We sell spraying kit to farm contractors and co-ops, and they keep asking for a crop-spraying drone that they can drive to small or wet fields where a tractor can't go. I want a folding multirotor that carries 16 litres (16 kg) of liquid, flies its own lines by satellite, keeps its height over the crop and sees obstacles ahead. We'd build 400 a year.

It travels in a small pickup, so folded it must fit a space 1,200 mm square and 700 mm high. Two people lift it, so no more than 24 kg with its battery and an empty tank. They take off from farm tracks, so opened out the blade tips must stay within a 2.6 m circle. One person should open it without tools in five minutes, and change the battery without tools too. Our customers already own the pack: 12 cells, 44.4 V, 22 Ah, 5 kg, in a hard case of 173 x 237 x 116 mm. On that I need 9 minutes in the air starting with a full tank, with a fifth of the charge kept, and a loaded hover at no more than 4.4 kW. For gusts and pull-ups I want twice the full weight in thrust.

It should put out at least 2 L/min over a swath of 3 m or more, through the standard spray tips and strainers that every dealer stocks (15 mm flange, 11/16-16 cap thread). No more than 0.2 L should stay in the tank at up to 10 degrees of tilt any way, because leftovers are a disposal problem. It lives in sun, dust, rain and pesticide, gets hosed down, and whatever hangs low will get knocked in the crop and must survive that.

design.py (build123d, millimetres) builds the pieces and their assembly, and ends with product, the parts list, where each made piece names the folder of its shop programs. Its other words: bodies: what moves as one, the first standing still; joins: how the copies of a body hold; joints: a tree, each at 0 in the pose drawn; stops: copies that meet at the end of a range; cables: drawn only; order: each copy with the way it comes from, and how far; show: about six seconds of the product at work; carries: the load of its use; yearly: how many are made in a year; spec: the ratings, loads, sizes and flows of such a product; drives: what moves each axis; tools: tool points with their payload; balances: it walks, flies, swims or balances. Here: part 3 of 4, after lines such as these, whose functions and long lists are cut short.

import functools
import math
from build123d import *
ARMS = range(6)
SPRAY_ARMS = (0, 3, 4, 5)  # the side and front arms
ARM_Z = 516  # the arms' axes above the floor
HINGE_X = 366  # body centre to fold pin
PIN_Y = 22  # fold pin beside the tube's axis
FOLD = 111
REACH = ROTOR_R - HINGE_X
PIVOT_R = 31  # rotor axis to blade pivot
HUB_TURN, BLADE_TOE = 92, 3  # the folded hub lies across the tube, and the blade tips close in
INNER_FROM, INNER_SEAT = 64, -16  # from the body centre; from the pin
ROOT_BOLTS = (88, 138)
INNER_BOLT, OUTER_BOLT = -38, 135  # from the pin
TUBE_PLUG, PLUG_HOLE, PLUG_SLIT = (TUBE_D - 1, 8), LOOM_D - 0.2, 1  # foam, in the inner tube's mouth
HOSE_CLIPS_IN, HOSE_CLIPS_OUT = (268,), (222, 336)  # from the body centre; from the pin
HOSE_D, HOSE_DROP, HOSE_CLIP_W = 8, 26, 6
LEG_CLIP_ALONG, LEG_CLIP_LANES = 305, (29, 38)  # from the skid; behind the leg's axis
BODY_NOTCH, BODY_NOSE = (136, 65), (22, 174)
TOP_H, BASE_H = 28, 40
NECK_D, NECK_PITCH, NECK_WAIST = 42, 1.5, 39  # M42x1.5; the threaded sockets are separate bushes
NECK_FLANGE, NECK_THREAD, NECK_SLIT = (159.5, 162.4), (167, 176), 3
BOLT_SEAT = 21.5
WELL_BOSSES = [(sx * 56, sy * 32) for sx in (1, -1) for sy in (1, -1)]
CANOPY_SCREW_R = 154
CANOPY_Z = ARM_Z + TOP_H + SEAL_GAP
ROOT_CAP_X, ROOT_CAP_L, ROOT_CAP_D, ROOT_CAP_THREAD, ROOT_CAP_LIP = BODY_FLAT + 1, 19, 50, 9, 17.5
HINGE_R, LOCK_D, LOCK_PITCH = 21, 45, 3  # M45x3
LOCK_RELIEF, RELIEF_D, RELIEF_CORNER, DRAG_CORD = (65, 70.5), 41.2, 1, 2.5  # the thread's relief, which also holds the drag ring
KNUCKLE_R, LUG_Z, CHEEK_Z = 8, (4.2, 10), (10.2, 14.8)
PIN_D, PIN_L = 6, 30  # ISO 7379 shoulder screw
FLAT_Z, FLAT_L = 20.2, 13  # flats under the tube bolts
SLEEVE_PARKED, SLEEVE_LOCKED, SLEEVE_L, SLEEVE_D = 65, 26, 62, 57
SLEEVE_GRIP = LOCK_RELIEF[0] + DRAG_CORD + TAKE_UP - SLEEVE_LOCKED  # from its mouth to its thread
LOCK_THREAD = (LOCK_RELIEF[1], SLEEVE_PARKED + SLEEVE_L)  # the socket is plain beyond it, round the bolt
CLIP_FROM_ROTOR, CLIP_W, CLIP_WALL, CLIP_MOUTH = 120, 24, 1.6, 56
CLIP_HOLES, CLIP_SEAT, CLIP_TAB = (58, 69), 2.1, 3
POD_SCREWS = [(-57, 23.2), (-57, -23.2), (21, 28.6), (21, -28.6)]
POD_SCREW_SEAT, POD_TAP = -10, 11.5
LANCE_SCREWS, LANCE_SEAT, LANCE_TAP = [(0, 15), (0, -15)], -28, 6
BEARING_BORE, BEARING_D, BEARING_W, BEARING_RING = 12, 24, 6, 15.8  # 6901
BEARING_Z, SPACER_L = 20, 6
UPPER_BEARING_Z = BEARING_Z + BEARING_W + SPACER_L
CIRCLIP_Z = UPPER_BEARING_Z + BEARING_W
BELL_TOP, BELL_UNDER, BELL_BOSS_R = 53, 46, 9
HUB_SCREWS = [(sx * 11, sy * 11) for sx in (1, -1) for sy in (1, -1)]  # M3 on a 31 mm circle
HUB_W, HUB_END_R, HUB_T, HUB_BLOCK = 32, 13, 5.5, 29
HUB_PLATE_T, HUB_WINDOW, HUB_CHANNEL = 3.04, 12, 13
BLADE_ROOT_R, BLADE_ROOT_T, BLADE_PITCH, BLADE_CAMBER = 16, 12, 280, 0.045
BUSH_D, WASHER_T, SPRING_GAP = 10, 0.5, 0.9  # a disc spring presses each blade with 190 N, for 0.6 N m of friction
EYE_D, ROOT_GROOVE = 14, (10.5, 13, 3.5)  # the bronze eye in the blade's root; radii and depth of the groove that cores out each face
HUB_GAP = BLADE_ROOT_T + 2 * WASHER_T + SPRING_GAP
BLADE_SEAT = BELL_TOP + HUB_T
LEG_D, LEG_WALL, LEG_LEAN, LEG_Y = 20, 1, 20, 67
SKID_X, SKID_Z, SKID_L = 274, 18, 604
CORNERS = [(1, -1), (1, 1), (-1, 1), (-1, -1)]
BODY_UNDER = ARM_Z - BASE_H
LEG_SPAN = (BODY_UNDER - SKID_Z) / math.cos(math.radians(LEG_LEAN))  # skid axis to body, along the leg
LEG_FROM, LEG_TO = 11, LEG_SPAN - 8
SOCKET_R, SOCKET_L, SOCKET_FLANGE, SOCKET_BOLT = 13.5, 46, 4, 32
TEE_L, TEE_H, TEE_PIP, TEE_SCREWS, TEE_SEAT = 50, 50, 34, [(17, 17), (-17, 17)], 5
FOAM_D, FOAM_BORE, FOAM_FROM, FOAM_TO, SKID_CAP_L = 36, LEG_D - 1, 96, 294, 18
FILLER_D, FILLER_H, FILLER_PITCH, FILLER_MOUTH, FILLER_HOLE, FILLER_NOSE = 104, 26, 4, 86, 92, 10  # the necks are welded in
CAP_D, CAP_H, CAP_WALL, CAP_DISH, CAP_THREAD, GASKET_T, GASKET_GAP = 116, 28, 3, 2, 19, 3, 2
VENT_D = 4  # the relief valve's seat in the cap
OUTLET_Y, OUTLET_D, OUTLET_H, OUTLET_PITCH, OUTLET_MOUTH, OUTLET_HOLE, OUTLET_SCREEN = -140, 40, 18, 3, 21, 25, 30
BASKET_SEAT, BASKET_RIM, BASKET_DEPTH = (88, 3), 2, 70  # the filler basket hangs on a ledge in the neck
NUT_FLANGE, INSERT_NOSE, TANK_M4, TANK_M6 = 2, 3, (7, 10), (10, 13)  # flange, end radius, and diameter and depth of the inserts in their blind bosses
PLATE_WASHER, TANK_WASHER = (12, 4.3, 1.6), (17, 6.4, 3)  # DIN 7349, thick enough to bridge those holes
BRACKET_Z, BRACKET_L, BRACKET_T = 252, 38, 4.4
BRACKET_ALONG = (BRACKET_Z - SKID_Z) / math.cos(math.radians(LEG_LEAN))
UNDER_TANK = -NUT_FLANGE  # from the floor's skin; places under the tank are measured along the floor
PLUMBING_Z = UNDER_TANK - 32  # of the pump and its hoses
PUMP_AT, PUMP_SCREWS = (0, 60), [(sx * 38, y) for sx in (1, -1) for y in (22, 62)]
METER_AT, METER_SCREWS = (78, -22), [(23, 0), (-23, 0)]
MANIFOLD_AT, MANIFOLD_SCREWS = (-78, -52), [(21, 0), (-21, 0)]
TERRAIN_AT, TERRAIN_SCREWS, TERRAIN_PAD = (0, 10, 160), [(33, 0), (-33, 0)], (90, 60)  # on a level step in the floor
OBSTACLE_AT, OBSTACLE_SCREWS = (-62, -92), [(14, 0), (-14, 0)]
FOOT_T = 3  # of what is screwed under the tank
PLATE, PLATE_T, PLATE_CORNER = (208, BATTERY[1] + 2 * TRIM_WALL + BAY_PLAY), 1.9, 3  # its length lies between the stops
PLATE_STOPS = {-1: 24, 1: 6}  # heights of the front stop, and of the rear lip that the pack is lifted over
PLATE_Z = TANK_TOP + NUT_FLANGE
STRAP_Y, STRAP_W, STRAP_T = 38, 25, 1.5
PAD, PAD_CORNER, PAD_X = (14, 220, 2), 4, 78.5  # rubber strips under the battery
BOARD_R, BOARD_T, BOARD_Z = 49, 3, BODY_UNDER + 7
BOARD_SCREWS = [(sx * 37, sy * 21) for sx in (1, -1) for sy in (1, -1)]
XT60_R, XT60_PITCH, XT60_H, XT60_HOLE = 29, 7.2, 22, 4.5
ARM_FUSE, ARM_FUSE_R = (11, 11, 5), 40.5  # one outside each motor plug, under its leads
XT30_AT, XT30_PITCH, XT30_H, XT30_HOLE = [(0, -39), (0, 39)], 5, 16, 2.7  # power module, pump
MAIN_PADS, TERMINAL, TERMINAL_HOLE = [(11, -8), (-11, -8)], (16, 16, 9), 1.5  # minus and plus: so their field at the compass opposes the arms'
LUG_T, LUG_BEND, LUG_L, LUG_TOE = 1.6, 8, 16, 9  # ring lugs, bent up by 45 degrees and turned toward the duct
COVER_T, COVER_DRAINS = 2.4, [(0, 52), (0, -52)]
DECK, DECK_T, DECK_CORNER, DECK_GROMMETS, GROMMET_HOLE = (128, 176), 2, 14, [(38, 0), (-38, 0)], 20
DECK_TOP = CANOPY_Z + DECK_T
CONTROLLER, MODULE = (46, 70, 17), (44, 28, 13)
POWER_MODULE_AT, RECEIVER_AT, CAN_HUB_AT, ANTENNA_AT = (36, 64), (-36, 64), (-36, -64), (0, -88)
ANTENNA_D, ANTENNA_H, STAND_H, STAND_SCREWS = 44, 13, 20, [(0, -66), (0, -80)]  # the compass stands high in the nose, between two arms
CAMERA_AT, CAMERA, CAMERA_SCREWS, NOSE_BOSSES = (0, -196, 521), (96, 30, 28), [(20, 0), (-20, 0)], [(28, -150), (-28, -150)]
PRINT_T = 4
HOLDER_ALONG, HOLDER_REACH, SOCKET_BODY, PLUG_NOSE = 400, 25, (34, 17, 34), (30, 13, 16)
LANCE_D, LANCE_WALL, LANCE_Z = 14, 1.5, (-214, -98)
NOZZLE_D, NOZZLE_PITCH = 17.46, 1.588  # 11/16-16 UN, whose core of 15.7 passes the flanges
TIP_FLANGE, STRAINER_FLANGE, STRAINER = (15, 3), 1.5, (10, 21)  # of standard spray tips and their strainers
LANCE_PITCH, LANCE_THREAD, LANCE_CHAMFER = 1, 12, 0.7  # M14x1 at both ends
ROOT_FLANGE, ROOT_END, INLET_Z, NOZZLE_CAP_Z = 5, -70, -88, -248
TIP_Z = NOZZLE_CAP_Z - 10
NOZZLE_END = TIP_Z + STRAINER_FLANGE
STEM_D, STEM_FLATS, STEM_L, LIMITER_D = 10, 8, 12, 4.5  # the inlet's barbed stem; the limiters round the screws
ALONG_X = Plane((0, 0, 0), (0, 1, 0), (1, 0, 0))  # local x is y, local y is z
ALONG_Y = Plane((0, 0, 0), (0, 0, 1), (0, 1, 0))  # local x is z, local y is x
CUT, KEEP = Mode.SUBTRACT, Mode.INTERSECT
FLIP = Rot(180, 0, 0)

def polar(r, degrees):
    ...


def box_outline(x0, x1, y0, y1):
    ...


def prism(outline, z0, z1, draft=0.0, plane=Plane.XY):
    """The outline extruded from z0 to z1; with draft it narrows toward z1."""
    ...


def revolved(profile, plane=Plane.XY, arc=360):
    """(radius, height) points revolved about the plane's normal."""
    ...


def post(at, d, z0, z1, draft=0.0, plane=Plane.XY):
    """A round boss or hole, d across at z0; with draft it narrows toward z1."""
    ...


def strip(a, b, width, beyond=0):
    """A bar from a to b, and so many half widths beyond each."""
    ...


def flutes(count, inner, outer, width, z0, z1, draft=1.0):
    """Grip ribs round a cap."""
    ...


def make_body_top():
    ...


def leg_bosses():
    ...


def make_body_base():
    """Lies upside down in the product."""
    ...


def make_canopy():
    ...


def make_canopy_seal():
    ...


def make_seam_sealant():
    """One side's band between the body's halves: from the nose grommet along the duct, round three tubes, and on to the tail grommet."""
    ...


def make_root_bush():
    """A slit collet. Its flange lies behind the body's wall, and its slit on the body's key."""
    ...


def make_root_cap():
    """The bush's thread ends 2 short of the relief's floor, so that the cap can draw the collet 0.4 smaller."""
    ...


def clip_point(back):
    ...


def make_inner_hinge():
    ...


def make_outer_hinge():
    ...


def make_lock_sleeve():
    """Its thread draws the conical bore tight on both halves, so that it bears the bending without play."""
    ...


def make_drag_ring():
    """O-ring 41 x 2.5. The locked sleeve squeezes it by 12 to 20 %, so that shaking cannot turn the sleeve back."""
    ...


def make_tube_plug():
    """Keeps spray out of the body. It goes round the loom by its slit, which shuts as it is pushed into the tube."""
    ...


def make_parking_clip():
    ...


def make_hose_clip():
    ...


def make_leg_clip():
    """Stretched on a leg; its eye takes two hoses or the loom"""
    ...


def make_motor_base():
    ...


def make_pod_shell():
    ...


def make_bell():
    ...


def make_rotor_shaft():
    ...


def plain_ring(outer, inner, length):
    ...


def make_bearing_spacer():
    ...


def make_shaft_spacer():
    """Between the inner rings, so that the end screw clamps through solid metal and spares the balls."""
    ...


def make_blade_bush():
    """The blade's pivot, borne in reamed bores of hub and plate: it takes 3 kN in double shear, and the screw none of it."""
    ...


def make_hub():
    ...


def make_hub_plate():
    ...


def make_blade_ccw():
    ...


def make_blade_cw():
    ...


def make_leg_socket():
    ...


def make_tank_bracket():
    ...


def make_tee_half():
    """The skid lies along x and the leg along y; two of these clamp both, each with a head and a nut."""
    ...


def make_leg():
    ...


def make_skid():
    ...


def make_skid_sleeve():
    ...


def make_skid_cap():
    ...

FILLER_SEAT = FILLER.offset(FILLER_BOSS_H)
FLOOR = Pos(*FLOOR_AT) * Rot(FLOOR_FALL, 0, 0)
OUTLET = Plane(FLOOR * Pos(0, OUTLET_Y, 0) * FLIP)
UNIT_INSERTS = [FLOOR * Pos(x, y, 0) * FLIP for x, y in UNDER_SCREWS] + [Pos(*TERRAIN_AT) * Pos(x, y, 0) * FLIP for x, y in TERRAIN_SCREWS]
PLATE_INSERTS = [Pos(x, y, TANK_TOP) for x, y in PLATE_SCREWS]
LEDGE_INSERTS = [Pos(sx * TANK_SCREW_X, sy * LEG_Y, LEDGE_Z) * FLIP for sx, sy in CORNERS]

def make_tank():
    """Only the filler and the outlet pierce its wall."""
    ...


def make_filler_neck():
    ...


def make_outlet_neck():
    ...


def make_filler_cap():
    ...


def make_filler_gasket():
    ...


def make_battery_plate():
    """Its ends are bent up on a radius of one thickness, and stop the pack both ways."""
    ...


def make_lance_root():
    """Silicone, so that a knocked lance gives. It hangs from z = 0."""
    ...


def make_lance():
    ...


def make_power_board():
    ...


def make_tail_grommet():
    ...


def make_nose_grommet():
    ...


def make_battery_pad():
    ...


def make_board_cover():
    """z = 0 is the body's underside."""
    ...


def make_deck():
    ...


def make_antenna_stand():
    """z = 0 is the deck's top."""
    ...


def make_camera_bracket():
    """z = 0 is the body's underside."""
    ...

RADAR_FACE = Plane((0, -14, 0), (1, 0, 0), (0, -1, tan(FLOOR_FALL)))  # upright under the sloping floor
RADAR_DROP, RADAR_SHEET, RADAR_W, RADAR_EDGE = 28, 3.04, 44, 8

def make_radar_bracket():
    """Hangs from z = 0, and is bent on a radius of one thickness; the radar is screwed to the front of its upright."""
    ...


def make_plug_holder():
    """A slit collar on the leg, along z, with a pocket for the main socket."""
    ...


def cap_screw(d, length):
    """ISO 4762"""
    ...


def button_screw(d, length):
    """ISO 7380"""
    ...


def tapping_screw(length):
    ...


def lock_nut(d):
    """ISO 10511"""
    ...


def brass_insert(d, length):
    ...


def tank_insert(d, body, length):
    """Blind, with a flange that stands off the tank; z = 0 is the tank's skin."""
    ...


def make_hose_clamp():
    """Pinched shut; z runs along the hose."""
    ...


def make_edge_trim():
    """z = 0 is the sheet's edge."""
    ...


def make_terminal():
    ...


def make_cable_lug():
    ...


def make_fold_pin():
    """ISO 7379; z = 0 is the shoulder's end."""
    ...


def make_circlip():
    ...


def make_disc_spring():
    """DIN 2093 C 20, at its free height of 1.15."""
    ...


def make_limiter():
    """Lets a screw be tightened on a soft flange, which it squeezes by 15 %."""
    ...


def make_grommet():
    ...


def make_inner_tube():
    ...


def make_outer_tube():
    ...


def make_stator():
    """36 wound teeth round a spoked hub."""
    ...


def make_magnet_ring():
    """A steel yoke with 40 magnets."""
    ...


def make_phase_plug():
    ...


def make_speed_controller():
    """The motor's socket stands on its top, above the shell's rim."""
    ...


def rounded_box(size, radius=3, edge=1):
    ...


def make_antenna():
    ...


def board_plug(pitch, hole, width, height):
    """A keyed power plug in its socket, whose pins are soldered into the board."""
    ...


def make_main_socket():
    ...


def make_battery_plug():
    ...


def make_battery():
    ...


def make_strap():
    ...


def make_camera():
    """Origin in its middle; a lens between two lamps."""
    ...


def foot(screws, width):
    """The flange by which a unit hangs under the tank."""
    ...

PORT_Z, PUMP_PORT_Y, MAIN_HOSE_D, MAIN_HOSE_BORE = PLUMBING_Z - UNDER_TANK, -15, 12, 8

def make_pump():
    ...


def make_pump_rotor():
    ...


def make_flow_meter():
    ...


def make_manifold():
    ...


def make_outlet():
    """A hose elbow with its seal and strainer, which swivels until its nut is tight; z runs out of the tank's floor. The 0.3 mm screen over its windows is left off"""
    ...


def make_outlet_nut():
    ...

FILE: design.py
def make_filler_basket():
    """z = 0 is its ledge. The 0.6 mm screen over its windows is left off"""
    top, foot, floor = FILLER_MOUTH / 2 - 1, FILLER_MOUTH / 2 - 7, -BASKET_DEPTH
    with BuildPart() as part:
        add(revolved([(top - 1.5, BASKET_RIM), (BASKET_SEAT[0] / 2 - 0.2, BASKET_RIM), (BASKET_SEAT[0] / 2 - 0.2, 0), (top, 0), (foot, floor), (0, floor), (0, floor + 1.5), (foot - 1.5, floor + 1.5)]))
        add([prism(strip(polar(top + 2, a), polar(top + 2, a + 180), 22), floor + 5, -10) for a in range(0, 180, 45)], mode=CUT)
        add([post(polar(foot * 0.6, a), 17, floor, floor + 2) for a in range(0, 360, 60)], mode=CUT)
    return part.part


def make_relief_valve():
    """Its slit lets air in as the tank empties, and out as it warms. z = 0 is the cap's inner face."""
    r = VENT_D / 2
    with BuildPart() as part:
        add(revolved([(0, -2), (r + 2, -2), (r + 3, -1), (r + 3, 0), (r, 0), (r, CAP_WALL), (r + 0.6, CAP_WALL), (r - 0.3, CAP_WALL + 1.5), (1, CAP_WALL + 1.5), (1, -1.4), (0, -1.4)]))
        add(prism(box_outline(-0.9, 0.9, -0.1, 0.1), -3, 0), mode=CUT)
    return part.part


def main_hose(start, corner, end, radius):
    with BuildPart() as part:
        with BuildLine() as run:
            FilletPolyline(*[(x, y, PLUMBING_Z) for x, y in (start, corner, end)], radius=radius)
        with BuildSketch(Plane(run.line @ 0, z_dir=run.line % 0)):
            Circle(MAIN_HOSE_D / 2)
            Circle(MAIN_HOSE_BORE / 2, mode=CUT)
        sweep()
    return part.part


# Each main hose: its start, its corner, its end and its bend's radius.
PUMP_LINE = PUMP_AT[1] + PUMP_PORT_Y
MAIN_HOSES = {"Suction": ((14, OUTLET_Y), (METER_AT[0], OUTLET_Y), (METER_AT[0], METER_AT[1] - 20), 40),
              "Meter": ((METER_AT[0], METER_AT[1] + 20), (METER_AT[0], PUMP_LINE), (32, PUMP_LINE), 30),
              "Pressure": ((-32, PUMP_LINE), (MANIFOLD_AT[0], PUMP_LINE), (MANIFOLD_AT[0], MANIFOLD_AT[1] + 18), 30)}


def make_suction_hose():
    return main_hose(*MAIN_HOSES["Suction"])


def make_meter_hose():
    return main_hose(*MAIN_HOSES["Meter"])


def make_pressure_hose():
    return main_hose(*MAIN_HOSES["Pressure"])


def make_terrain_radar():
    with BuildPart() as part:
        add([foot(TERRAIN_SCREWS, 13), Rot(180, 0, 0) * rounded_box((56, 48, 20), 8, 4)])
    return part.part

def make_obstacle_radar():
    """Its back lies on z = 0."""
    with BuildPart() as part:
        add(rounded_box((62, 44, 20), 8, 4))
        add([post((x, 0), 3, 0, 8) for x, _ in OBSTACLE_SCREWS], mode=CUT)
    return part.part


INLET_BRANCH, INLET_L = Plane((0, 0, INLET_Z), (0, 1, 0), (-1, 0, 1)), 34


def make_lance_inlet():
    top, r, head = LANCE_Z[1], STEM_D / 2, ROOT_END + STEM_L
    with BuildPart() as part:
        add(revolved([(0, head + 4), (r - 1, head + 4), (r + 0.6, head + 0.5), (r + 0.6, head), (r, head), (r, ROOT_END), (8.5, ROOT_END), (8.5, top - 10), (0, top - 10)]))
        add(revolved([(0, 0), (5.5, 0), (5.5, 16), (7, 18), (7, INLET_L - 3), (5.5, INLET_L - 3), (5.5, INLET_L - 1.5), (7, INLET_L - 1.5), (7, INLET_L), (0, INLET_L)], INLET_BRANCH))
        add([prism(box_outline(-STEM_D, STEM_D, side * STEM_FLATS / 2, side * STEM_D), ROOT_END, head + 5) for side in (1, -1)], mode=CUT)
        add([post((0, 0), LANCE_D, top - 10, top), post((0, 0), 8, top, INLET_Z + 4), post((0, 0), 5, 0, 20, plane=INLET_BRANCH), post((0, 0), HOSE_D + 0.1, 19, INLET_L, plane=INLET_BRANCH)], mode=CUT)
    return part.part


def make_nozzle_body():
    """With a diaphragm drip valve on its side."""
    end, valve = LANCE_Z[0], Plane((0, 0, LANCE_Z[0] - 14), (0, 1, 0), (-1, 0, 0))
    with BuildPart() as part:
        add(revolved([(0, end + 10), (8.5, end + 10), (9.5, end + 4), (9.5, NOZZLE_CAP_Z + 4), (NOZZLE_D / 2, NOZZLE_CAP_Z + 2), (NOZZLE_D / 2, NOZZLE_END), (0, NOZZLE_END)]))
        add(revolved([(0, 0), (8, 0), (8, 17), (12, 18), (12, 30), (9, 33), (0, 33)], valve))
        add([valve.location * rib for rib in flutes(8, 11, 13.2, 2, 18, 30)])
        add([post((0, 0), LANCE_D, end, end + 10), post((0, 0), 6, NOZZLE_END, end), post((0, 0), STRAINER[0] + 2, NOZZLE_END, NOZZLE_END + STRAINER[1] + 2), post((0, 0), 8, 0, 22, plane=valve)], mode=CUT)
    return part.part


def make_nozzle_cap():
    z, seat, r = NOZZLE_CAP_Z, TIP_Z - TIP_FLANGE[1], TIP_FLANGE[0] / 2 + 0.1
    with BuildPart() as part:
        add(revolved([(NOZZLE_D / 2, z), (11.5, z), (12, z - 12), (10.5, z - 16), (5, z - 16), (5, seat), (r, seat), (r, TIP_Z), (NOZZLE_D / 2, TIP_Z)]))
        add([prism([(side * 10, z - 1), (side * 13, z - 3), (side * 18, z - 14), (side * 10, z - 15)], -2, 2, plane=ALONG_X) for side in (1, -1)])
    return part.part


def make_tip_strainer():
    """Its flange is clamped between body and tip. The 0.15 mm screen over its windows is left off"""
    (d, length), r = STRAINER, TIP_FLANGE[0] / 2
    top = NOZZLE_END + length
    with BuildPart() as part:
        add(revolved([(d / 2 - 1.5, TIP_Z), (r, TIP_Z), (r, NOZZLE_END), (d / 2, NOZZLE_END), (d / 2, top), (0, top), (0, top - 1.5), (d / 2 - 1.5, top - 1.5)]))
        add([prism(strip(polar(d, a), polar(d, a + 180), 3.5), NOZZLE_END + 2, top - 3) for a in (0, 90)], mode=CUT)
    return part.part


def make_nozzle_tip():
    """Its fan lies along y. A spanner on its flats sets it across the track, and the cap then clamps its flange."""
    z, (d, t) = TIP_Z, TIP_FLANGE
    with BuildPart() as part:
        add(revolved([(2, z), (d / 2, z), (d / 2, z - t), (4.8, z - t), (4.8, z - 9), (0.5, z - 9), (0.5, z - 7), (2, z - 6)]))
        add(prism([(z - 7.5, 0), (z - 9.5, 0.8), (z - 9.5, -0.8)], -6, 6, plane=ALONG_Y), mode=CUT)
        add([prism(box_outline(side * 4, side * 6, -6, 6), z - 9, z - 5) for side in (1, -1)], mode=CUT)
    return part.part


# ================================================================ places
TO_X = Rot(0, 90, 0)  # turns +z to +x
BODY = Pos(0, 0, ARM_Z)
TAIL_LAMP, TAIL_LAMP_Z = (36, 14, 14), ARM_Z + 14


def arm(k):
    return BODY * Rot(0, 0, 60 * k)


def hinge(k):
    return arm(k) * Pos(HINGE_X, 0, 0)


def outer(k, fold=FOLD):
    return hinge(k) * Pos(0, PIN_Y, 0) * Rot(0, 0, fold) * Pos(0, -PIN_Y, 0)


def pod(k):
    return outer(k) * Pos(REACH, 0, 0)


def hub(k):
    return pod(k) * Rot(0, 0, HUB_TURN)


def pivot(k, side):
    return hub(k) * Pos(side * PIVOT_R, 0, BLADE_SEAT)


def folded_blade(k, side):
    return pivot(k, side) * Pos(0, 0, WASHER_T + BLADE_ROOT_T / 2) * Rot(0, 0, 90 + side * BLADE_TOE)


def clip(k):
    """On hinge k; it holds the arm before."""
    return outer(k - 1) * Pos(REACH - CLIP_FROM_ROTOR, 0, 0) * Plane((0, 0, 0), (0, -1, 0), (-1, 0, 0)).location


def side_of(sx):
    return Rot(0, 0, 90 - 90 * sx)


def leg(sx, sy):
    """z runs up the leg from the skid's axis."""
    return side_of(sx) * Pos(SKID_X, sx * sy * LEG_Y, SKID_Z) * Rot(0, -LEG_LEAN, 0)


def on_leg(sx, sy, along):
    """Upright, on the leg's axis."""
    return leg(sx, sy) * Pos(0, 0, along) * Rot(0, LEG_LEAN, 0)


def tee(sx, sy, face):
    return leg(sx, sy) * ALONG_X.location * Rot(0, 90 - 90 * face, 0)


def skid_end(sx, sy, y):
    return Pos(sx * SKID_X, sy * y, SKID_Z) * Rot(-90 * sy, 0, 0)


def under_tank(at):
    return FLOOR * Pos(*at, UNDER_TANK)


def on_hose(end, corner):
    """A clamp's place over the barbs, with its ear away from the tank."""
    way = (Vector(corner) - Vector(end)).normalized()
    return FLOOR * Plane(Vector(*end, PLUMBING_Z) + way * 6, Vector(0, 0, 1).cross(way), way).location


def lug(side):
    x, y = MAIN_PADS[0]
    return Pos(side * x, y, BOARD_TOP + TERMINAL[2]) * Rot(0, 0, side * LUG_TOE)


def spot(place, *point):
    return (place * Pos(*point)).position


def heading(place, *direction):
    return spot(place, *direction) - place.position


SIDES = (1, -1)
BLADES = [(k, side) for k in ARMS for side in SIDES]
ROOT_BOLT_PLACES = [arm(k) * Pos(x, 0, 0) for k in ARMS for x in ROOT_BOLTS]
TUBE_BOLT_PLACES = [hinge(k) * Pos(INNER_BOLT, 0, 0) for k in ARMS] + [outer(k) * Pos(OUTER_BOLT, 0, 0) for k in ARMS]
CLIP_SCREW_PLACES = [hinge(k) * Pos(*clip_point(back), 0) for k in ARMS for back in CLIP_HOLES]
LEG_BOLT_PLACES = [leg(*c) * Pos(0, 0, along) * Rot(-90 * c[0] * c[1], 0, 0) for along in (LEG_SPAN - SOCKET_BOLT, BRACKET_ALONG) for c in CORNERS]
TEE_BOLT_PLACES = [tee(*c, face) * Pos(*TEE_SCREWS[0], 0) for c in CORNERS for face in SIDES]
CANOPY_SCREWS = [polar(CANOPY_SCREW_R, 60 * k) for k in ARMS]
TOP_INSERTS = CANOPY_SCREWS + WELL_BOSSES
HOSE_CLIP_PLACES = [arm(k) * Pos(x, 0, 0) for k in SPRAY_ARMS for x in HOSE_CLIPS_IN] + [outer(k) * Pos(x, 0, 0) for k in SPRAY_ARMS for x in HOSE_CLIPS_OUT]
CLIPPED_LEGS = (0, 2, 3)  # hoses on the front legs, the loom on the left rear one
HOLDER = leg(-1, 1) * Pos(0, 0, HOLDER_ALONG) * Rot(0, 0, 180)
OBSTACLE_FACE = under_tank(OBSTACLE_AT) * RADAR_FACE.location * Pos(0, -RADAR_DROP, 0)
TERRAIN = Pos(*TERRAIN_AT) * Pos(0, 0, UNDER_TANK)
CLAMP_PLACES = [on_hose(end, corner) for start, corner, stop, _ in MAIN_HOSES.values() for end in (start, stop)]
PIN_TOP = CHEEK_Z[1] + 0.06
BOARD_TOP = BOARD_Z + BOARD_T
PLATE_TOP = PLATE_Z + PLATE_T

if __name__ == "__main__":
    inner_tube, outer_tube, root_cap, inner_hinge, outer_hinge, lock_sleeve = make_inner_tube(), make_outer_tube(), make_root_cap(), make_inner_hinge(), make_outer_hinge(), make_lock_sleeve()
    root_bush, battery_pad, leg_clip, shaft_spacer, limiter = make_root_bush(), make_battery_pad(), make_leg_clip(), make_shaft_spacer(), make_limiter()
    tube_plug, drag_ring, hose_clamp, terminal, cable_lug = make_tube_plug(), make_drag_ring(), make_hose_clamp(), make_terminal(), make_cable_lug()
    disc_spring, sealing_washer, edge_trim = make_disc_spring(), plain_ring(7, 3.2, WASHER_T), make_edge_trim()
    fold_pin, parking_clip, hose_clip, motor_base, pod_shell, controller = make_fold_pin(), make_parking_clip(), make_hose_clip(), make_motor_base(), make_pod_shell(), make_speed_controller()
    stator, magnet_ring, bell, shaft, spacer, circlip = make_stator(), make_magnet_ring(), make_bell(), make_rotor_shaft(), make_bearing_spacer(), make_circlip()
    outer_ring, inner_ring = plain_ring(BEARING_D, BEARING_RING + 0.6, BEARING_W), plain_ring(BEARING_RING, BEARING_BORE, BEARING_W)
    prop_hub, hub_plate, blade_bush, blade_ccw, blade_cw, blade_washer = make_hub(), make_hub_plate(), make_blade_bush(), make_blade_ccw(), make_blade_cw(), plain_ring(22, BUSH_D + 0.2, WASHER_T)
    leg_tube, leg_socket, bracket, tee_half, skid, skid_sleeve, skid_cap = make_leg(), make_leg_socket(), make_tank_bracket(), make_tee_half(), make_skid(), make_skid_sleeve(), make_skid_cap()
    lance_root, lance_inlet, lance, nozzle_body, nozzle_cap, nozzle_tip = make_lance_root(), make_lance_inlet(), make_lance(), make_nozzle_body(), make_nozzle_cap(), make_nozzle_tip()
    strap, grommet, module, xt60, xt30 = make_strap(), make_grommet(), rounded_box(MODULE), board_plug(XT60_PITCH, XT60_HOLE, 8.1, XT60_H), board_plug(XT30_PITCH, XT30_HOLE, 5.2, XT30_H)
    m3x8, m3x10, m3x12, m3x30 = button_screw(3, 8), button_screw(3, 10), button_screw(3, 12), cap_screw(3, 30)
    m4x10, m4x12, m4x16, m4x20, m4x35, m4x50 = button_screw(4, 10), button_screw(4, 12), button_screw(4, 16), cap_screw(4, 20), button_screw(4, 35), cap_screw(4, 50)
    m5x10, m5x10_button, m5x50, m6x8, m6x16 = cap_screw(5, 10), button_screw(5, 10), cap_screw(5, 50), button_screw(6, 8), button_screw(6, 16)
    nut3, nut4, nut5, insert3, insert4, blind4, blind6 = lock_nut(3), lock_nut(4), lock_nut(5), brass_insert(3, 6), brass_insert(4, 8), tank_insert(4, *TANK_M4), tank_insert(6, *TANK_M6)
    tapping_short, tapping_long, pin_washer, end_washer = tapping_screw(9.5), tapping_screw(13), plain_ring(10, 5.3, 1), plain_ring(15, 5.3, 1)
    plate_washer, tank_washer, blade_eye = plain_ring(*PLATE_WASHER), plain_ring(*TANK_WASHER), plain_ring(EYE_D + 0.05, BUSH_D + 0.02, BLADE_ROOT_T)
    phase_plug, tip_strainer, seam_sealant, arm_fuse = make_phase_plug(), make_tip_strainer(), make_seam_sealant(), rounded_box(ARM_FUSE, 1, 0.5)
    assembly = Compound(children=[
        BODY * Rot(0, 180, 0) * make_body_base(),  # Body base-1
        BODY * make_body_top(),  # Body top-1
        *[BODY * side_of(sx) * seam_sealant for sx in SIDES],  # Seam sealant
        Pos(0, 0, CANOPY_Z) * make_canopy(),  # Canopy-1
        Pos(0, 0, ARM_Z + TOP_H) * make_canopy_seal(),  # Canopy seal-1
        *[Pos(x, y, CANOPY_Z) * insert3 for x, y in TOP_INSERTS],  # Insert M3
        *[Pos(x, y, CANOPY_Z + 2) * sealing_washer for x, y in CANOPY_SCREWS],  # Sealing washer
        *[Pos(x, y, CANOPY_Z + 2 + WASHER_T) * m3x8 for x, y in CANOPY_SCREWS],  # Canopy screw
        *[Pos(x, y, DECK_TOP) * m3x8 for x, y in WELL_BOSSES],  # Deck screw
        *[arm(k) * inner_tube for k in ARMS],  # Inner tube
        *[place * Pos(0, 0, BOLT_SEAT) * m4x50 for place in ROOT_BOLT_PLACES],  # Root bolt
        *[place * FLIP * Pos(0, 0, BOLT_SEAT) * nut4 for place in ROOT_BOLT_PLACES],  # Root nut
        *[arm(k) * TO_X * root_bush for k in ARMS],  # Root bush
        *[arm(k) * Pos(ROOT_CAP_X, 0, 0) * TO_X * root_cap for k in ARMS],  # Root cap
        *[hinge(k) * Pos(INNER_SEAT - TUBE_PLUG[1], 0, 0) * ALONG_X.location * tube_plug for k in ARMS],  # Tube plug
        *[hinge(k) * inner_hinge for k in ARMS],  # Inner hinge
        *[outer(k) * outer_hinge for k in ARMS],  # Outer hinge
        *[outer(k) * outer_tube for k in ARMS],  # Outer tube
        *[outer(k) * Pos(LOCK_RELIEF[0] + DRAG_CORD / 2, 0, 0) * TO_X * drag_ring for k in ARMS],  # Drag ring
        *[outer(k) * Pos(SLEEVE_PARKED, 0, 0) * TO_X * lock_sleeve for k in ARMS],  # Lock sleeve
        *[place * Pos(0, 0, FLAT_Z) * m5x50 for place in TUBE_BOLT_PLACES],  # Tube bolt
        *[place * FLIP * Pos(0, 0, FLAT_Z) * nut5 for place in TUBE_BOLT_PLACES],  # Tube nut
        *[hinge(k) * Pos(0, PIN_Y, PIN_TOP - PIN_L) * fold_pin for k in ARMS],  # Fold pin
        *[hinge(k) * Pos(0, PIN_Y, PIN_TOP - PIN_L) * FLIP * pin_washer for k in ARMS],  # Pin washer
        *[hinge(k) * Pos(0, PIN_Y, PIN_TOP - PIN_L - 1) * FLIP * nut5 for k in ARMS],  # Pin nut
        *[clip(k) * parking_clip for k in ARMS],  # Parking clip
        *[place * Pos(0, 0, CLIP_SEAT + CLIP_TAB) * m3x12 for place in CLIP_SCREW_PLACES],  # Clip screw
        *[place * FLIP * Pos(0, 0, CLIP_SEAT) * nut3 for place in CLIP_SCREW_PLACES],  # Clip nut
        *[place * ALONG_X.location * hose_clip for place in HOSE_CLIP_PLACES],  # Hose clip
        *[pod(k) * motor_base for k in ARMS],  # Motor base
        *[pod(k) * FLIP * pod_shell for k in ARMS],  # Pod shell
        *[pod(k) * Pos(x, y, POD_SCREW_SEAT) * FLIP * m4x20 for k in ARMS for x, y in POD_SCREWS],  # Pod screw
        *[pod(k) * controller for k in ARMS],  # Speed controller
        *[pod(k) * phase_plug for k in ARMS],  # Phase plug
        *[pod(k) * stator for k in ARMS],  # Stator
        *[pod(k) * Pos(0, 0, z) * outer_ring for k in ARMS for z in (BEARING_Z, UPPER_BEARING_Z)],  # Bearing outer ring
        *[pod(k) * Pos(0, 0, z) * inner_ring for k in ARMS for z in (BEARING_Z, UPPER_BEARING_Z)],  # Bearing inner ring
        *[pod(k) * Pos(0, 0, BEARING_Z + BEARING_W) * spacer for k in ARMS],  # Bearing spacer
        *[pod(k) * Pos(0, 0, BEARING_Z + BEARING_W) * shaft_spacer for k in ARMS],  # Shaft spacer
        *[pod(k) * Pos(0, 0, CIRCLIP_Z) * circlip for k in ARMS],  # Circlip
        *[hub(k) * magnet_ring for k in ARMS],  # Magnet ring
        *[hub(k) * bell for k in ARMS],  # Bell
        *[hub(k) * shaft for k in ARMS],  # Rotor shaft
        *[hub(k) * Pos(0, 0, BEARING_Z) * FLIP * end_washer for k in ARMS],  # Shaft washer
        *[hub(k) * Pos(0, 0, BEARING_Z - 1) * FLIP * m5x10 for k in ARMS],  # Shaft screw
        *[hub(k) * Pos(0, 0, BELL_TOP) * prop_hub for k in ARMS],  # Hub
        *[hub(k) * Pos(0, 0, BLADE_SEAT + HUB_GAP) * hub_plate for k in ARMS],  # Hub plate
        *[hub(k) * Pos(x, y, BLADE_SEAT + HUB_GAP + HUB_PLATE_T) * m3x30 for k in ARMS for x, y in HUB_SCREWS],  # Hub screw
        *[pivot(*b) * Pos(0, 0, -HUB_T) * blade_bush for b in BLADES],  # Blade bush
        *[pivot(*b) * Pos(0, 0, z) * blade_washer for b in BLADES for z in (0, WASHER_T + BLADE_ROOT_T)],  # Blade washer
        *[pivot(*b) * Pos(0, 0, HUB_GAP - SPRING_GAP) * disc_spring for b in BLADES],  # Disc spring
        *[pivot(*b) * Pos(0, 0, HUB_GAP + HUB_PLATE_T) * end_washer for b in BLADES],  # Pivot washer
        *[pivot(*b) * Pos(0, 0, HUB_GAP + HUB_PLATE_T + 1) * m5x10_button for b in BLADES],  # Blade screw
        *[pivot(*b) * Pos(0, 0, WASHER_T) * blade_eye for b in BLADES],  # Blade eye
        *[folded_blade(k, side) * blade_cw for k, side in BLADES if k % 2 == 0],  # Blade CW
        *[folded_blade(k, side) * blade_ccw for k, side in BLADES if k % 2],  # Blade CCW
        *[pod(k) * Pos(0, 0, LANCE_SEAT) * lance_root for k in SPRAY_ARMS],  # Lance root
        *[pod(k) * Pos(x, y, LANCE_SEAT) * limiter for k in SPRAY_ARMS for x, y in LANCE_SCREWS],  # Limiter
        *[pod(k) * Pos(x, y, LANCE_SEAT - ROOT_FLANGE) * FLIP * m3x10 for k in SPRAY_ARMS for x, y in LANCE_SCREWS],  # Lance screw
        *[pod(k) * lance_inlet for k in SPRAY_ARMS],  # Lance inlet
        *[pod(k) * Pos(0, 0, LANCE_Z[0]) * lance for k in SPRAY_ARMS],  # Lance
        *[pod(k) * nozzle_body for k in SPRAY_ARMS],  # Nozzle body
        *[pod(k) * nozzle_cap for k in SPRAY_ARMS],  # Nozzle cap
        *[pod(k) * tip_strainer for k in SPRAY_ARMS],  # Tip strainer
        *[pod(k) * Rot(0, 0, 90 - 60 * k) * nozzle_tip for k in SPRAY_ARMS],  # Nozzle tip
        *[on_leg(*c, LEG_SPAN) * leg_socket for c in CORNERS],  # Leg socket
        *[Pos(x, y, BODY_UNDER) * FLIP * insert4 for x, y in leg_bosses()],  # Insert M4
        *[Pos(x, y, BODY_UNDER - SOCKET_FLANGE + 0.15) * FLIP * m4x12 for x, y in leg_bosses()],  # Socket screw
        *[leg(*c) * Pos(0, 0, LEG_FROM) * leg_tube for c in CORNERS],  # Leg
        *[leg(*CORNERS[i]) * Pos(0, 0, LEG_CLIP_ALONG) * side_of(-CORNERS[i][0]) * leg_clip for i in CLIPPED_LEGS],  # Leg clip
        *[on_leg(*c, BRACKET_ALONG) * bracket for c in CORNERS],  # Tank bracket
        *[place * Pos(0, 0, SOCKET_R + 0.3) * m4x35 for place in LEG_BOLT_PLACES],  # Leg bolt
        *[place * FLIP * Pos(0, 0, SOCKET_R + 0.3) * nut4 for place in LEG_BOLT_PLACES],  # Leg nut
        *[tee(*c, face) * tee_half for c in CORNERS for face in SIDES],  # Tee half
        *[place * Pos(0, 0, TEE_SEAT) * m4x16 for place in TEE_BOLT_PLACES],  # Tee bolt
        *[place * FLIP * Pos(0, 0, TEE_SEAT) * nut4 for place in TEE_BOLT_PLACES],  # Tee nut
        *[skid_end(sx, 1, -SKID_L / 2) * Rot(0, 0, -sx * LEG_LEAN) * skid for sx in SIDES],  # Skid
        *[skid_end(*c, FOAM_FROM) * skid_sleeve for c in CORNERS],  # Skid sleeve
        *[skid_end(*c, FOAM_TO) * skid_cap for c in CORNERS],  # Skid cap
        Pos() * make_tank(),  # Tank-1
        FILLER_SEAT.location * make_filler_neck(),  # Filler neck-1
        FILLER_SEAT.location * Pos(0, 0, FILLER_H - BASKET_SEAT[1]) * make_filler_basket(),  # Filler basket-1
        OUTLET.location * make_outlet_neck(),  # Outlet neck-1
        FILLER_SEAT.location * Pos(0, 0, FILLER_H + GASKET_GAP + CAP_WALL - CAP_H) * make_filler_cap(),  # Filler cap-1
        FILLER_SEAT.location * Pos(0, 0, FILLER_H + GASKET_GAP - GASKET_T) * make_filler_gasket(),  # Filler gasket-1
        FILLER_SEAT.location * Pos(0, 0, FILLER_H + GASKET_GAP - CAP_DISH) * make_relief_valve(),  # Relief valve-1
        *[place * blind6 for place in LEDGE_INSERTS],  # Tank insert M6
        *[place * Pos(0, 0, NUT_FLANGE + BRACKET_T) * tank_washer for place in LEDGE_INSERTS],  # Tank washer
        *[place * Pos(0, 0, NUT_FLANGE + BRACKET_T + TANK_WASHER[2]) * m6x16 for place in LEDGE_INSERTS],  # Tank screw
        *[place * blind4 for place in UNIT_INSERTS + PLATE_INSERTS],  # Tank insert M4
        *[place * Pos(0, 0, NUT_FLANGE + FOOT_T) * m4x12 for place in UNIT_INSERTS],  # Unit screw
        *[place * Pos(0, 0, NUT_FLANGE + PLATE_T) * plate_washer for place in PLATE_INSERTS],  # Plate washer
        *[place * Pos(0, 0, NUT_FLANGE + PLATE_T + PLATE_WASHER[2]) * m4x10 for place in PLATE_INSERTS],  # Plate screw
        OUTLET.location * make_outlet(),  # Tank outlet-1
        OUTLET.location * make_outlet_nut(),  # Outlet nut-1
        under_tank(PUMP_AT) * make_pump(),  # Pump-1
        under_tank(PUMP_AT) * make_pump_rotor(),  # Pump rotor-1
        under_tank(METER_AT) * make_flow_meter(),  # Flow meter-1
        under_tank(MANIFOLD_AT) * make_manifold(),  # Manifold-1
        FLOOR * make_suction_hose(),  # Suction hose-1
        FLOOR * make_meter_hose(),  # Meter hose-1
        FLOOR * make_pressure_hose(),  # Pressure hose-1
        *[place * hose_clamp for place in CLAMP_PLACES],  # Hose clamp
        TERRAIN * make_terrain_radar(),  # Terrain radar-1
        under_tank(OBSTACLE_AT) * make_radar_bracket(),  # Radar bracket-1
        OBSTACLE_FACE * make_obstacle_radar(),  # Obstacle radar-1
        *[OBSTACLE_FACE * Pos(x, 0, -RADAR_SHEET) * FLIP * m3x10 for x, _ in OBSTACLE_SCREWS],  # Radar screw
        Pos(0, 0, PLATE_Z) * make_battery_plate(),  # Battery plate-1
        *[Pos(side * PAD_X, 0, PLATE_TOP) * battery_pad for side in SIDES],  # Battery pad
        *[Pos(0, end * (PLATE[1] + PLATE_T) / 2, PLATE_TOP + height) * edge_trim for end, height in PLATE_STOPS.items()],  # Edge trim
        Pos(0, 0, PLATE_TOP + PAD[2]) * make_battery(),  # Battery-1
        *[Pos(0, side * STRAP_Y, PLATE_Z) * strap for side in SIDES],  # Strap
        HOLDER * make_plug_holder(),  # Plug holder-1
        HOLDER * Pos(4.75, -18, 10) * TO_X * button_screw(3, 16),  # Holder screw-1
        HOLDER * Pos(-4.75, -18, 10) * Rot(0, -90, 0) * nut3,  # Holder nut-1
        HOLDER * Pos(0, HOLDER_REACH, -5) * make_main_socket(),  # Main socket-1
        HOLDER * Pos(0, HOLDER_REACH, -5) * make_battery_plug(),  # Battery plug-1
        Pos(0, 0, BOARD_Z) * make_power_board(),  # Power board-1
        *[Rot(0, 0, 60 * k) * Pos(XT60_R, 0, BOARD_TOP) * xt60 for k in ARMS],  # Motor plug
        *[Rot(0, 0, 60 * k) * Pos(ARM_FUSE_R, 0, BOARD_TOP) * arm_fuse for k in ARMS],  # Arm fuse
        *[Pos(x, y, BOARD_TOP) * Rot(0, 0, 90) * xt30 for x, y in XT30_AT],  # Small plug
        *[Pos(x, y, BOARD_TOP) * terminal for x, y in MAIN_PADS],  # Main terminal
        *[lug(side) * cable_lug for side in SIDES],  # Cable lug
        *[lug(side) * Pos(0, 0, LUG_T) * m6x8 for side in SIDES],  # Terminal screw
        *[Pos(x, y, BOARD_TOP) * tapping_short for x, y in BOARD_SCREWS],  # Board screw
        Pos(0, 0, BODY_UNDER) * make_board_cover(),  # Board cover-1
        *[Pos(x, y, BODY_UNDER - t) * FLIP * tapping_long for spots, t in ((WELL_BOSSES, COVER_T), (NOSE_BOSSES, PRINT_T)) for x, y in spots],  # Body screw
        Plane((0, BODY_NOSE[1], ARM_Z), (-1, 0, 0), (0, 1, 0)).location * make_tail_grommet(),  # Tail grommet-1
        Plane((0, -BODY_NOSE[1], ARM_Z), (1, 0, 0), (0, -1, 0)).location * make_nose_grommet(),  # Nose grommet-1
        Pos(0, 0, CANOPY_Z) * make_deck(),  # Deck-1
        *[Pos(x, y, DECK_TOP) * grommet for x, y in DECK_GROMMETS],  # Grommet
        Pos(0, 0, DECK_TOP) * rounded_box(CONTROLLER, 5, 2),  # Flight controller-1
        Pos(*POWER_MODULE_AT, DECK_TOP) * module,  # Power module-1
        Pos(*RECEIVER_AT, DECK_TOP) * module,  # Receiver-1
        Pos(*CAN_HUB_AT, DECK_TOP) * module,  # CAN hub-1
        Pos(0, 0, DECK_TOP) * make_antenna_stand(),  # Antenna stand-1
        *[Pos(x, y, CANOPY_Z) * FLIP * tapping_short for x, y in STAND_SCREWS],  # Stand screw
        Pos(*ANTENNA_AT, DECK_TOP + STAND_H) * make_antenna(),  # Satellite antenna-1
        Pos(0, BODY_NOSE[1] - 0.12 + TAIL_LAMP[1] / 2, TAIL_LAMP_Z) * rounded_box(TAIL_LAMP, 2, 2),  # Tail lamp-1
        Pos(0, 0, BODY_UNDER) * make_camera_bracket(),  # Camera bracket-1
        Pos(*CAMERA_AT) * make_camera(),  # Camera-1
        *[Pos(x, CAMERA_AT[1], CAMERA_AT[2] - CAMERA[2] / 2 - PRINT_T) * FLIP * m3x10 for x, _ in CAMERA_SCREWS],  # Camera screw
    ])


# ================================================================ product
def copies(name, *numbers):
    return [f"{name}-{n + 1}" for n in numbers]


def share(name, k, each=1):
    """The k-th set of copies of a piece."""
    return copies(name, *range(each * k, each * (k + 1)))


def every(name, count):
    return copies(name, *range(count))


def made(material, finish, **more):
    return {"material": material, "finish": finish, **more}


def unit(name, grams, finish="black plastic", material="plastic", **more):
    return {"bought": name, "grams": grams, "finish": finish, "material": material, **more}


def standard(name):
    return {"bought": name, "finish": "stainless steel"}


def thread(male, d, pitch, start, end):
    return {"male": male, "d": d, "pitch": pitch, "from": list(start), "to": list(end)}


NYLON, BLACK, ANODISED, CARBON, CASTING = "PA6-GF30", "#2a2a2c plastic", "#2c2c2e anodised", "#303033 plastic", "#3a3a3c paint"
MOTOR = "frameless outrunner motor set 8318, 100 rpm/V, 61 V, 60 A, 3000 W"
PUMP = "diaphragm pump with brushless motor, driver and 4 bar bypass valve, for 12 cells, 36 to 55 V, 100 V surge, 60 W, 5 L/min"

OUTLET_SET = "tank outlet with union nut M40x3, seal, 50 mesh stainless strainer and 8 mm swivel elbow"

PIECES = {
    "Body base": made(NYLON, BLACK),
    "Body top": made(NYLON, BLACK),
    "Canopy": made("ASA", "#a2a2a4 plastic"),
    "Canopy seal": made("foam", "black rubber"),  # closed-cell EPDM sponge
    "Root bush": made("acetal (POM)", BLACK, threads=[thread(True, NECK_D, NECK_PITCH, *((0, 0, z) for z in NECK_THREAD))]),
    "Root cap": made(NYLON, BLACK, threads=[thread(False, NECK_D, NECK_PITCH, (0, 0, 0), (0, 0, ROOT_CAP_THREAD))]),
    "Inner hinge": made(NYLON, BLACK),
    "Outer hinge": made(NYLON, BLACK, threads=[thread(True, LOCK_D, LOCK_PITCH, *((x, 0, 0) for x in LOCK_THREAD))]),
    "Lock sleeve": made(NYLON, BLACK, threads=[thread(False, LOCK_D, LOCK_PITCH, (0, 0, SLEEVE_GRIP), (0, 0, SLEEVE_L))]),
    "Parking clip": made(NYLON, BLACK, flexible=True),  # holds about 32 N; a folded arm that hangs on it pulls 15 N
    "Tube plug": made("foam", "black rubber"),  # closed-cell EPDM sponge
    "Hose clip": made("TPU", "black rubber"),
    "Leg clip": made("TPU", "black rubber"),
    "Motor base": made("aluminium A380", CASTING),
    "Pod shell": made("aluminium A380", CASTING),
    "Bearing spacer": made("aluminium 6061-T6", "aluminium"),
    "Shaft spacer": made("aluminium 6061-T6", "aluminium"),
    "Bell": made("aluminium 6061-T6", ANODISED),
    "Rotor shaft": made("stainless steel 303", "stainless steel"),
    "Hub": made("aluminium 7075-T6", ANODISED),
    "Hub plate": made("aluminium 6061-T6", ANODISED),
    "Blade bush": made("stainless steel 303", "stainless steel"),
    "Blade CW": made(NYLON, BLACK),
    "Blade CCW": made(NYLON, BLACK),
    "Lance root": made("silicone", "black rubber"),
    "Lance": made("aluminium 6061-T6", ANODISED, threads=[thread(True, LANCE_D, LANCE_PITCH, (0, 0, z), (0, 0, z + LANCE_THREAD)) for z in (0, LANCE_Z[1] - LANCE_Z[0] - LANCE_THREAD)]),
    "Leg socket": made(NYLON, BLACK),
    "Leg": made("aluminium 6061-T6", ANODISED),
    "Tank bracket": made(NYLON, BLACK),
    "Tee half": made(NYLON, BLACK),
    "Skid": made("aluminium 6061-T6", ANODISED),
    "Skid sleeve": made("foam", "black rubber"),
    "Skid cap": made("rubber EPDM", "black rubber"),
    "Tank": made("HDPE", "white plastic"),
    "Filler neck": made("HDPE", "white plastic", threads=[thread(True, FILLER_D, FILLER_PITCH, (0, 0, 1), (0, 0, FILLER_H - FILLER_NOSE))]),
    "Outlet neck": made("HDPE", "white plastic", threads=[thread(True, OUTLET_D, OUTLET_PITCH, (0, 0, 1), (0, 0, OUTLET_H))]),
    "Filler cap": made("PP", BLACK, threads=[thread(False, FILLER_D, FILLER_PITCH, (0, 0, 0), (0, 0, CAP_THREAD))]),
    "Filler gasket": made("foam", "black rubber"),  # closed-cell EPDM sponge, which a hand can squeeze
    "Battery plate": made("aluminium 5052-H32", ANODISED),
    "Radar bracket": made("aluminium 5052-H32", ANODISED),
    "Battery pad": made("rubber EPDM", "black rubber"),
    "Tail grommet": made("rubber EPDM", "black rubber"),
    "Nose grommet": made("rubber EPDM", "black rubber"),
    "Camera bracket": made("PETG", BLACK),
    "Antenna stand": made("ASA", BLACK),
    "Plug holder": made("ASA", BLACK),
    "Board cover": made("ASA", BLACK),
    "Deck": made("phenolic laminate", BLACK),
    "Power board": made("FR4", "green plastic"),
}
PIECES = {name: {"folder": name.lower().replace(" ", "_"), **entry} for name, entry in PIECES.items()} | {
    "Inner tube": unit("carbon fibre tube 35 x 32 x 286, cut and drilled", 70, CARBON, "carbon fibre"),
    "Outer tube": unit("carbon fibre tube 35 x 32 x 335, cut and drilled", 82, CARBON, "carbon fibre"),
    "Stator": unit(MOTOR, 340, "copper", "steel"),
    "Magnet ring": unit(MOTOR, 115, CASTING, "steel"),
    "Speed controller": unit("potted field-oriented speed controller for 12 to 14 cells, 61 V, 100 V surge, 80 A, with a three-pole motor socket", 90),
    "Phase plug": unit("keyed three-pole motor connector, 60 A, plug", 6, "#e0b020 plastic"),
    "Seam sealant": unit("neutral-cure sealant, gunned as a bead", 2, "black rubber", "rubber"),
    "Drag ring": {"bought": "ORING 41x2.5"},  # EPDM, with silicone grease
    "Bearing outer ring": {"bought": "BEARING 6901"},  # stainless, sealed on both sides
    "Bearing inner ring": {"bought": "BEARING 6901"},
    "Circlip": unit("bore circlip DIN 472 24 x 1.2, groove 25.2 x 1.3, stainless", 1.4, "stainless steel", "stainless spring steel", flexible=True),
    **{name: unit(f"{kind}, stainless", grams, "stainless steel", "stainless steel")
       for name, kind, grams in (("Shaft washer", "large or penny washer ISO7093 M5, 15 x 1", 1.2), ("Pivot washer", "large or penny washer ISO7093 M5, 15 x 1", 1.2),
                                 ("Plate washer", "thick washer DIN 7349 M4, 12 x 1.6", 1.2), ("Tank washer", "thick washer DIN 7349 M6, 17 x 3", 4.6))},
    "Blade washer": unit("nylon shim washer 10.2 x 22 x 0.5", 0.2, "white plastic", "nylon"),
    "Blade eye": unit("sintered bronze bush 10 x 14 x 12", 6, "bronze", "sintered bronze"),
    "Disc spring": unit("disc spring DIN 2093 C, 20 x 10.2 x 0.5, 254 N, stainless", 0.91, "stainless steel", "stainless spring steel", flexible=True),
    "Fold pin": unit("shoulder screw 6 x 30, M5, ISO 7379, stainless", 10.4, "stainless steel", "stainless steel", threads=[thread(True, 5, 0.8, (0, 0, -2.4), (0, 0, -9.5))]),
    "Limiter": unit("flanged compression limiter for M3, 4.5 x 5, flange 7.5 x 0.75", 0.5, "stainless steel", "stainless steel"),
    "Lance inlet": unit("push-in branch fitting with a barbed stem, 8 mm hose to M14x1, 10 bar", 11, material="acetal", threads=[thread(False, LANCE_D, LANCE_PITCH, (0, 0, LANCE_Z[1] - 10), (0, 0, LANCE_Z[1]))]),
    "Nozzle body": unit("nozzle body with diaphragm drip valve and seat gasket, M14x1 to 11/16-16", 22, material="acetal",
                        threads=[thread(False, LANCE_D, LANCE_PITCH, (0, 0, LANCE_Z[0] + 10), (0, 0, LANCE_Z[0])), thread(True, NOZZLE_D, NOZZLE_PITCH, (0, 0, NOZZLE_CAP_Z + 2), (0, 0, NOZZLE_END))]),
    "Nozzle cap": unit("winged nozzle cap 11/16-16", 4, "#3fa535 plastic", "acetal", threads=[thread(False, NOZZLE_D, NOZZLE_PITCH, (0, 0, NOZZLE_CAP_Z), (0, 0, TIP_Z))]),
    "Tip strainer": unit("tip strainer with 100 mesh stainless screen, flange 15", 1.5, material="PP"),
    "Filler basket": unit("filler basket with 30 mesh stainless screen, rim 87.6, 70 deep", 16, material="PP"),
    "Nozzle tip": unit("flat fan spray tip 110-015, 0.55 L/min at 2.6 bar", 1, "#3fa535 plastic", "acetal"),
    "Tank outlet": unit(OUTLET_SET, 14, material="PP"),
    "Outlet nut": unit(OUTLET_SET, 16, material="PP", threads=[thread(False, OUTLET_D, OUTLET_PITCH, (0, 0, 3), (0, 0, OUTLET_H))]),
    "Relief valve": unit("snap-in silicone relief valve for a 4 mm hole, opens both ways at 0.02 bar", 0.3, "black rubber", "silicone", flexible=True),
    "Pump": unit(PUMP, 300),
    "Pump rotor": unit(PUMP, 90, "stainless steel", "stainless steel"),
    "Flow meter": unit("turbine flow meter 5 V, 0.3 to 6 L/min", 40),
    "Manifold": unit("push-in distributor, one inlet and four 8 mm outlets, 10 bar", 28, material="acetal"),
    **{name: unit(f"polyurethane hose 12 x 8 x {length}", grams, "clear", "TPU", flexible=True, tube=MAIN_HOSE_D) for name, length, grams in (("Suction hose", 145, 10), ("Meter hose", 80, 6), ("Pressure hose", 112, 8))},
    "Hose clamp": unit("stepless ear clamp 10.8 to 13.3, band 7 x 0.6, stainless", 1.7, "stainless steel", "stainless steel"),
    "Terrain radar": unit("terrain radar 24 GHz, CAN, 12 V 2 W", 75),
    "Obstacle radar": unit("obstacle radar 24 GHz, CAN, 12 V 2 W", 75, threads=[thread(False, 3, 0.5, (x, 0, 0), (x, 0, 8)) for x, _ in OBSTACLE_SCREWS]),
    "Camera": unit("camera with two lamps, 12 V 6 W", 60, threads=[thread(False, 3, 0.5, (x, 0, -CAMERA[2] / 2), (x, 0, 8 - CAMERA[2] / 2)) for x, _ in CAMERA_SCREWS]),
    "Battery": unit("lithium polymer battery 12S 44.4 V 22 Ah 25 C in a hard case, with thermistor and a protection board that cuts only charging and reports charge, cell voltages, current and temperature over CAN", 5000, "#1e1e20 plastic"),
    "Edge trim": unit("EPDM rubber U edge trim for 2 mm sheet, 4 x 5 x 180", 2.6, "black rubber", "rubber"),
    "Strap": unit("hook-and-loop battery strap 25 x 700", 18, "black fabric", "webbing", flexible=True),
    "Main socket": unit("anti-spark connector with 2 power and 4 signal poles, 180 A, 400 A for 10 s, socket", 45, "#c8901c plastic"),
    "Battery plug": unit("anti-spark connector with 2 power and 4 signal poles, 180 A, 400 A for 10 s, plug", 40),
    "Main terminal": unit("press-fit power terminal M6, 36 pins, 320 A, 450 A for 10 s", 19, "tin", "brass", threads=[thread(False, 6, 1, (0, 0, TERMINAL[2]), (0, 0, 1))]),
    "Cable lug": unit("tubular cable lug 16 mm2, M6, bent 45 degrees, with shrink sleeve", 7, "tin", "copper"),
    "Motor plug": unit("connector XT60, board socket with plug, 60 A", 7, "#e0b020 plastic"),
    "Arm fuse": unit("surface-mounted board fuse 80 A, 75 V DC", 2, "white plastic"),
    "Small plug": unit("connector XT30, board socket with plug, 15 A", 2.5, "#e0b020 plastic"),
    "Flight controller": unit("spraying flight controller with inertial sensors and barometer, 5 V 3 W", 87, "aluminium", "aluminium"),
    "Power module": unit("power module with fuse and battery voltage sensing, up to 100 V in, 5 V and 12 V out, 3 A", 40),
    "Receiver": unit("radio and video receiver 2.4 GHz, 12 V 3 W", 30),
    "CAN hub": unit("CAN hub, 12 V", 20),
    "Satellite antenna": unit("GNSS receiver with compass, 5 V 0.5 W", 40),
    "Tail lamp": unit("status lamp with USB port, 5 V 0.5 W", 12, "clear"),
    "Grommet": unit("rubber grommet for a 20 mm hole, 20 x 15, 2 mm panel", 2, "black rubber", "rubber", flexible=True),
    **{f"Tank insert M{d}": unit(f"blind knurled heat-set insert M{d} with flange, for polyethylene, stainless", grams, "stainless steel", "stainless steel",
                                 threads=[thread(False, d, pitch, (0, 0, NUT_FLANGE), (0, 0, 2 - size[1]))]) for d, pitch, size, grams in ((4, 0.7, TANK_M4, 3.4), (6, 1, TANK_M6, 8.2))},
    "Insert M3": {"bought": "INSERT M3x6"},
    "Insert M4": {"bought": "INSERT M4x8"},
    "Sealing washer": {"bought": "NYLON M3", "finish": BLACK},
    **{name: standard(size) for size, names in {
        "ISO7089 M5": ["Pin washer"], "ISO4762 M3x30": ["Hub screw"], "ISO4762 M4x20": ["Pod screw"], "ISO4762 M5x10": ["Shaft screw"],
        "ISO7380 M3x8": ["Canopy screw", "Deck screw"], "ISO7380 M3x10": ["Lance screw", "Radar screw", "Camera screw"], "ISO7380 M3x12": ["Clip screw"], "ISO7380 M3x16": ["Holder screw"],
        "ISO7380 M4x10": ["Plate screw"], "ISO7380 M4x12": ["Socket screw", "Unit screw"], "ISO7380 M4x16": ["Tee bolt"], "ISO7380 M4x35": ["Leg bolt"], "ISO7380 M5x10": ["Blade screw"], "ISO4762 M5x50": ["Tube bolt"],
        "ISO7380 M6x8": ["Terminal screw"], "ISO7380 M6x16": ["Tank screw"], "ISO4762 M4x50": ["Root bolt"], "TAPPING 2.9x9.5": ["Board screw", "Stand screw"], "TAPPING 2.9x13": ["Body screw"],
        "ISO10511 M3": ["Clip nut", "Holder nut"], "ISO10511 M4": ["Root nut", "Leg nut", "Tee nut"], "ISO10511 M5": ["Tube nut", "Pin nut"]}.items() for name in names},
}

LANCE_PIECES = ["Lance root", "Lance inlet", "Lance", "Nozzle body", "Tip strainer", "Nozzle tip", "Nozzle cap"]


def blade_name(k, side):
    return f"Blade {'CCW' if k % 2 else 'CW'}-{k // 2 * 2 + SIDES.index(side) + 1}"


def blade_eye_name(k, side):
    return f"Blade eye-{BLADES.index((k, side)) + 1}"


def blade_body(k, side):
    return f"blade {k + 1}{'ab'[SIDES.index(side)]}"


def spray_pieces(k):
    """What a spraying arm carries beyond its fold: the lance, and the hose clips."""
    if k not in SPRAY_ARMS:
        return [], []
    n = SPRAY_ARMS.index(k)
    return [f"{name}-{n + 1}" for name in LANCE_PIECES] + share("Limiter", n, 2) + share("Lance screw", n, 2), copies("Hose clip", 4 + 2 * n, 5 + 2 * n)


BODIES, JOINTS, JOINS, STOPS, DRIVES = {"frame": ["Body base-1"], "pump rotor": ["Pump rotor-1"], "filler cap": ["Filler cap-1", "Filler gasket-1", "Relief valve-1"]}, [], [], [], []
UP, DOWN = [0, 0, 1], [0, 0, -1]
LOCK_TURN = -360 * (SLEEVE_PARKED - SLEEVE_LOCKED) / LOCK_PITCH
BLADE_OPEN = 90 + BLADE_TOE
# Medium threadlocker: screw, count on each arm, and what it goes into. The other screws in metal threads take it too
THREADLOCKED = [("Shaft screw", 1, "Rotor shaft"), ("Hub screw", 4, "Bell"), ("Pod screw", 4, "Motor base")]
AJAR = -25  # an arm is swung out so far before the next one can open
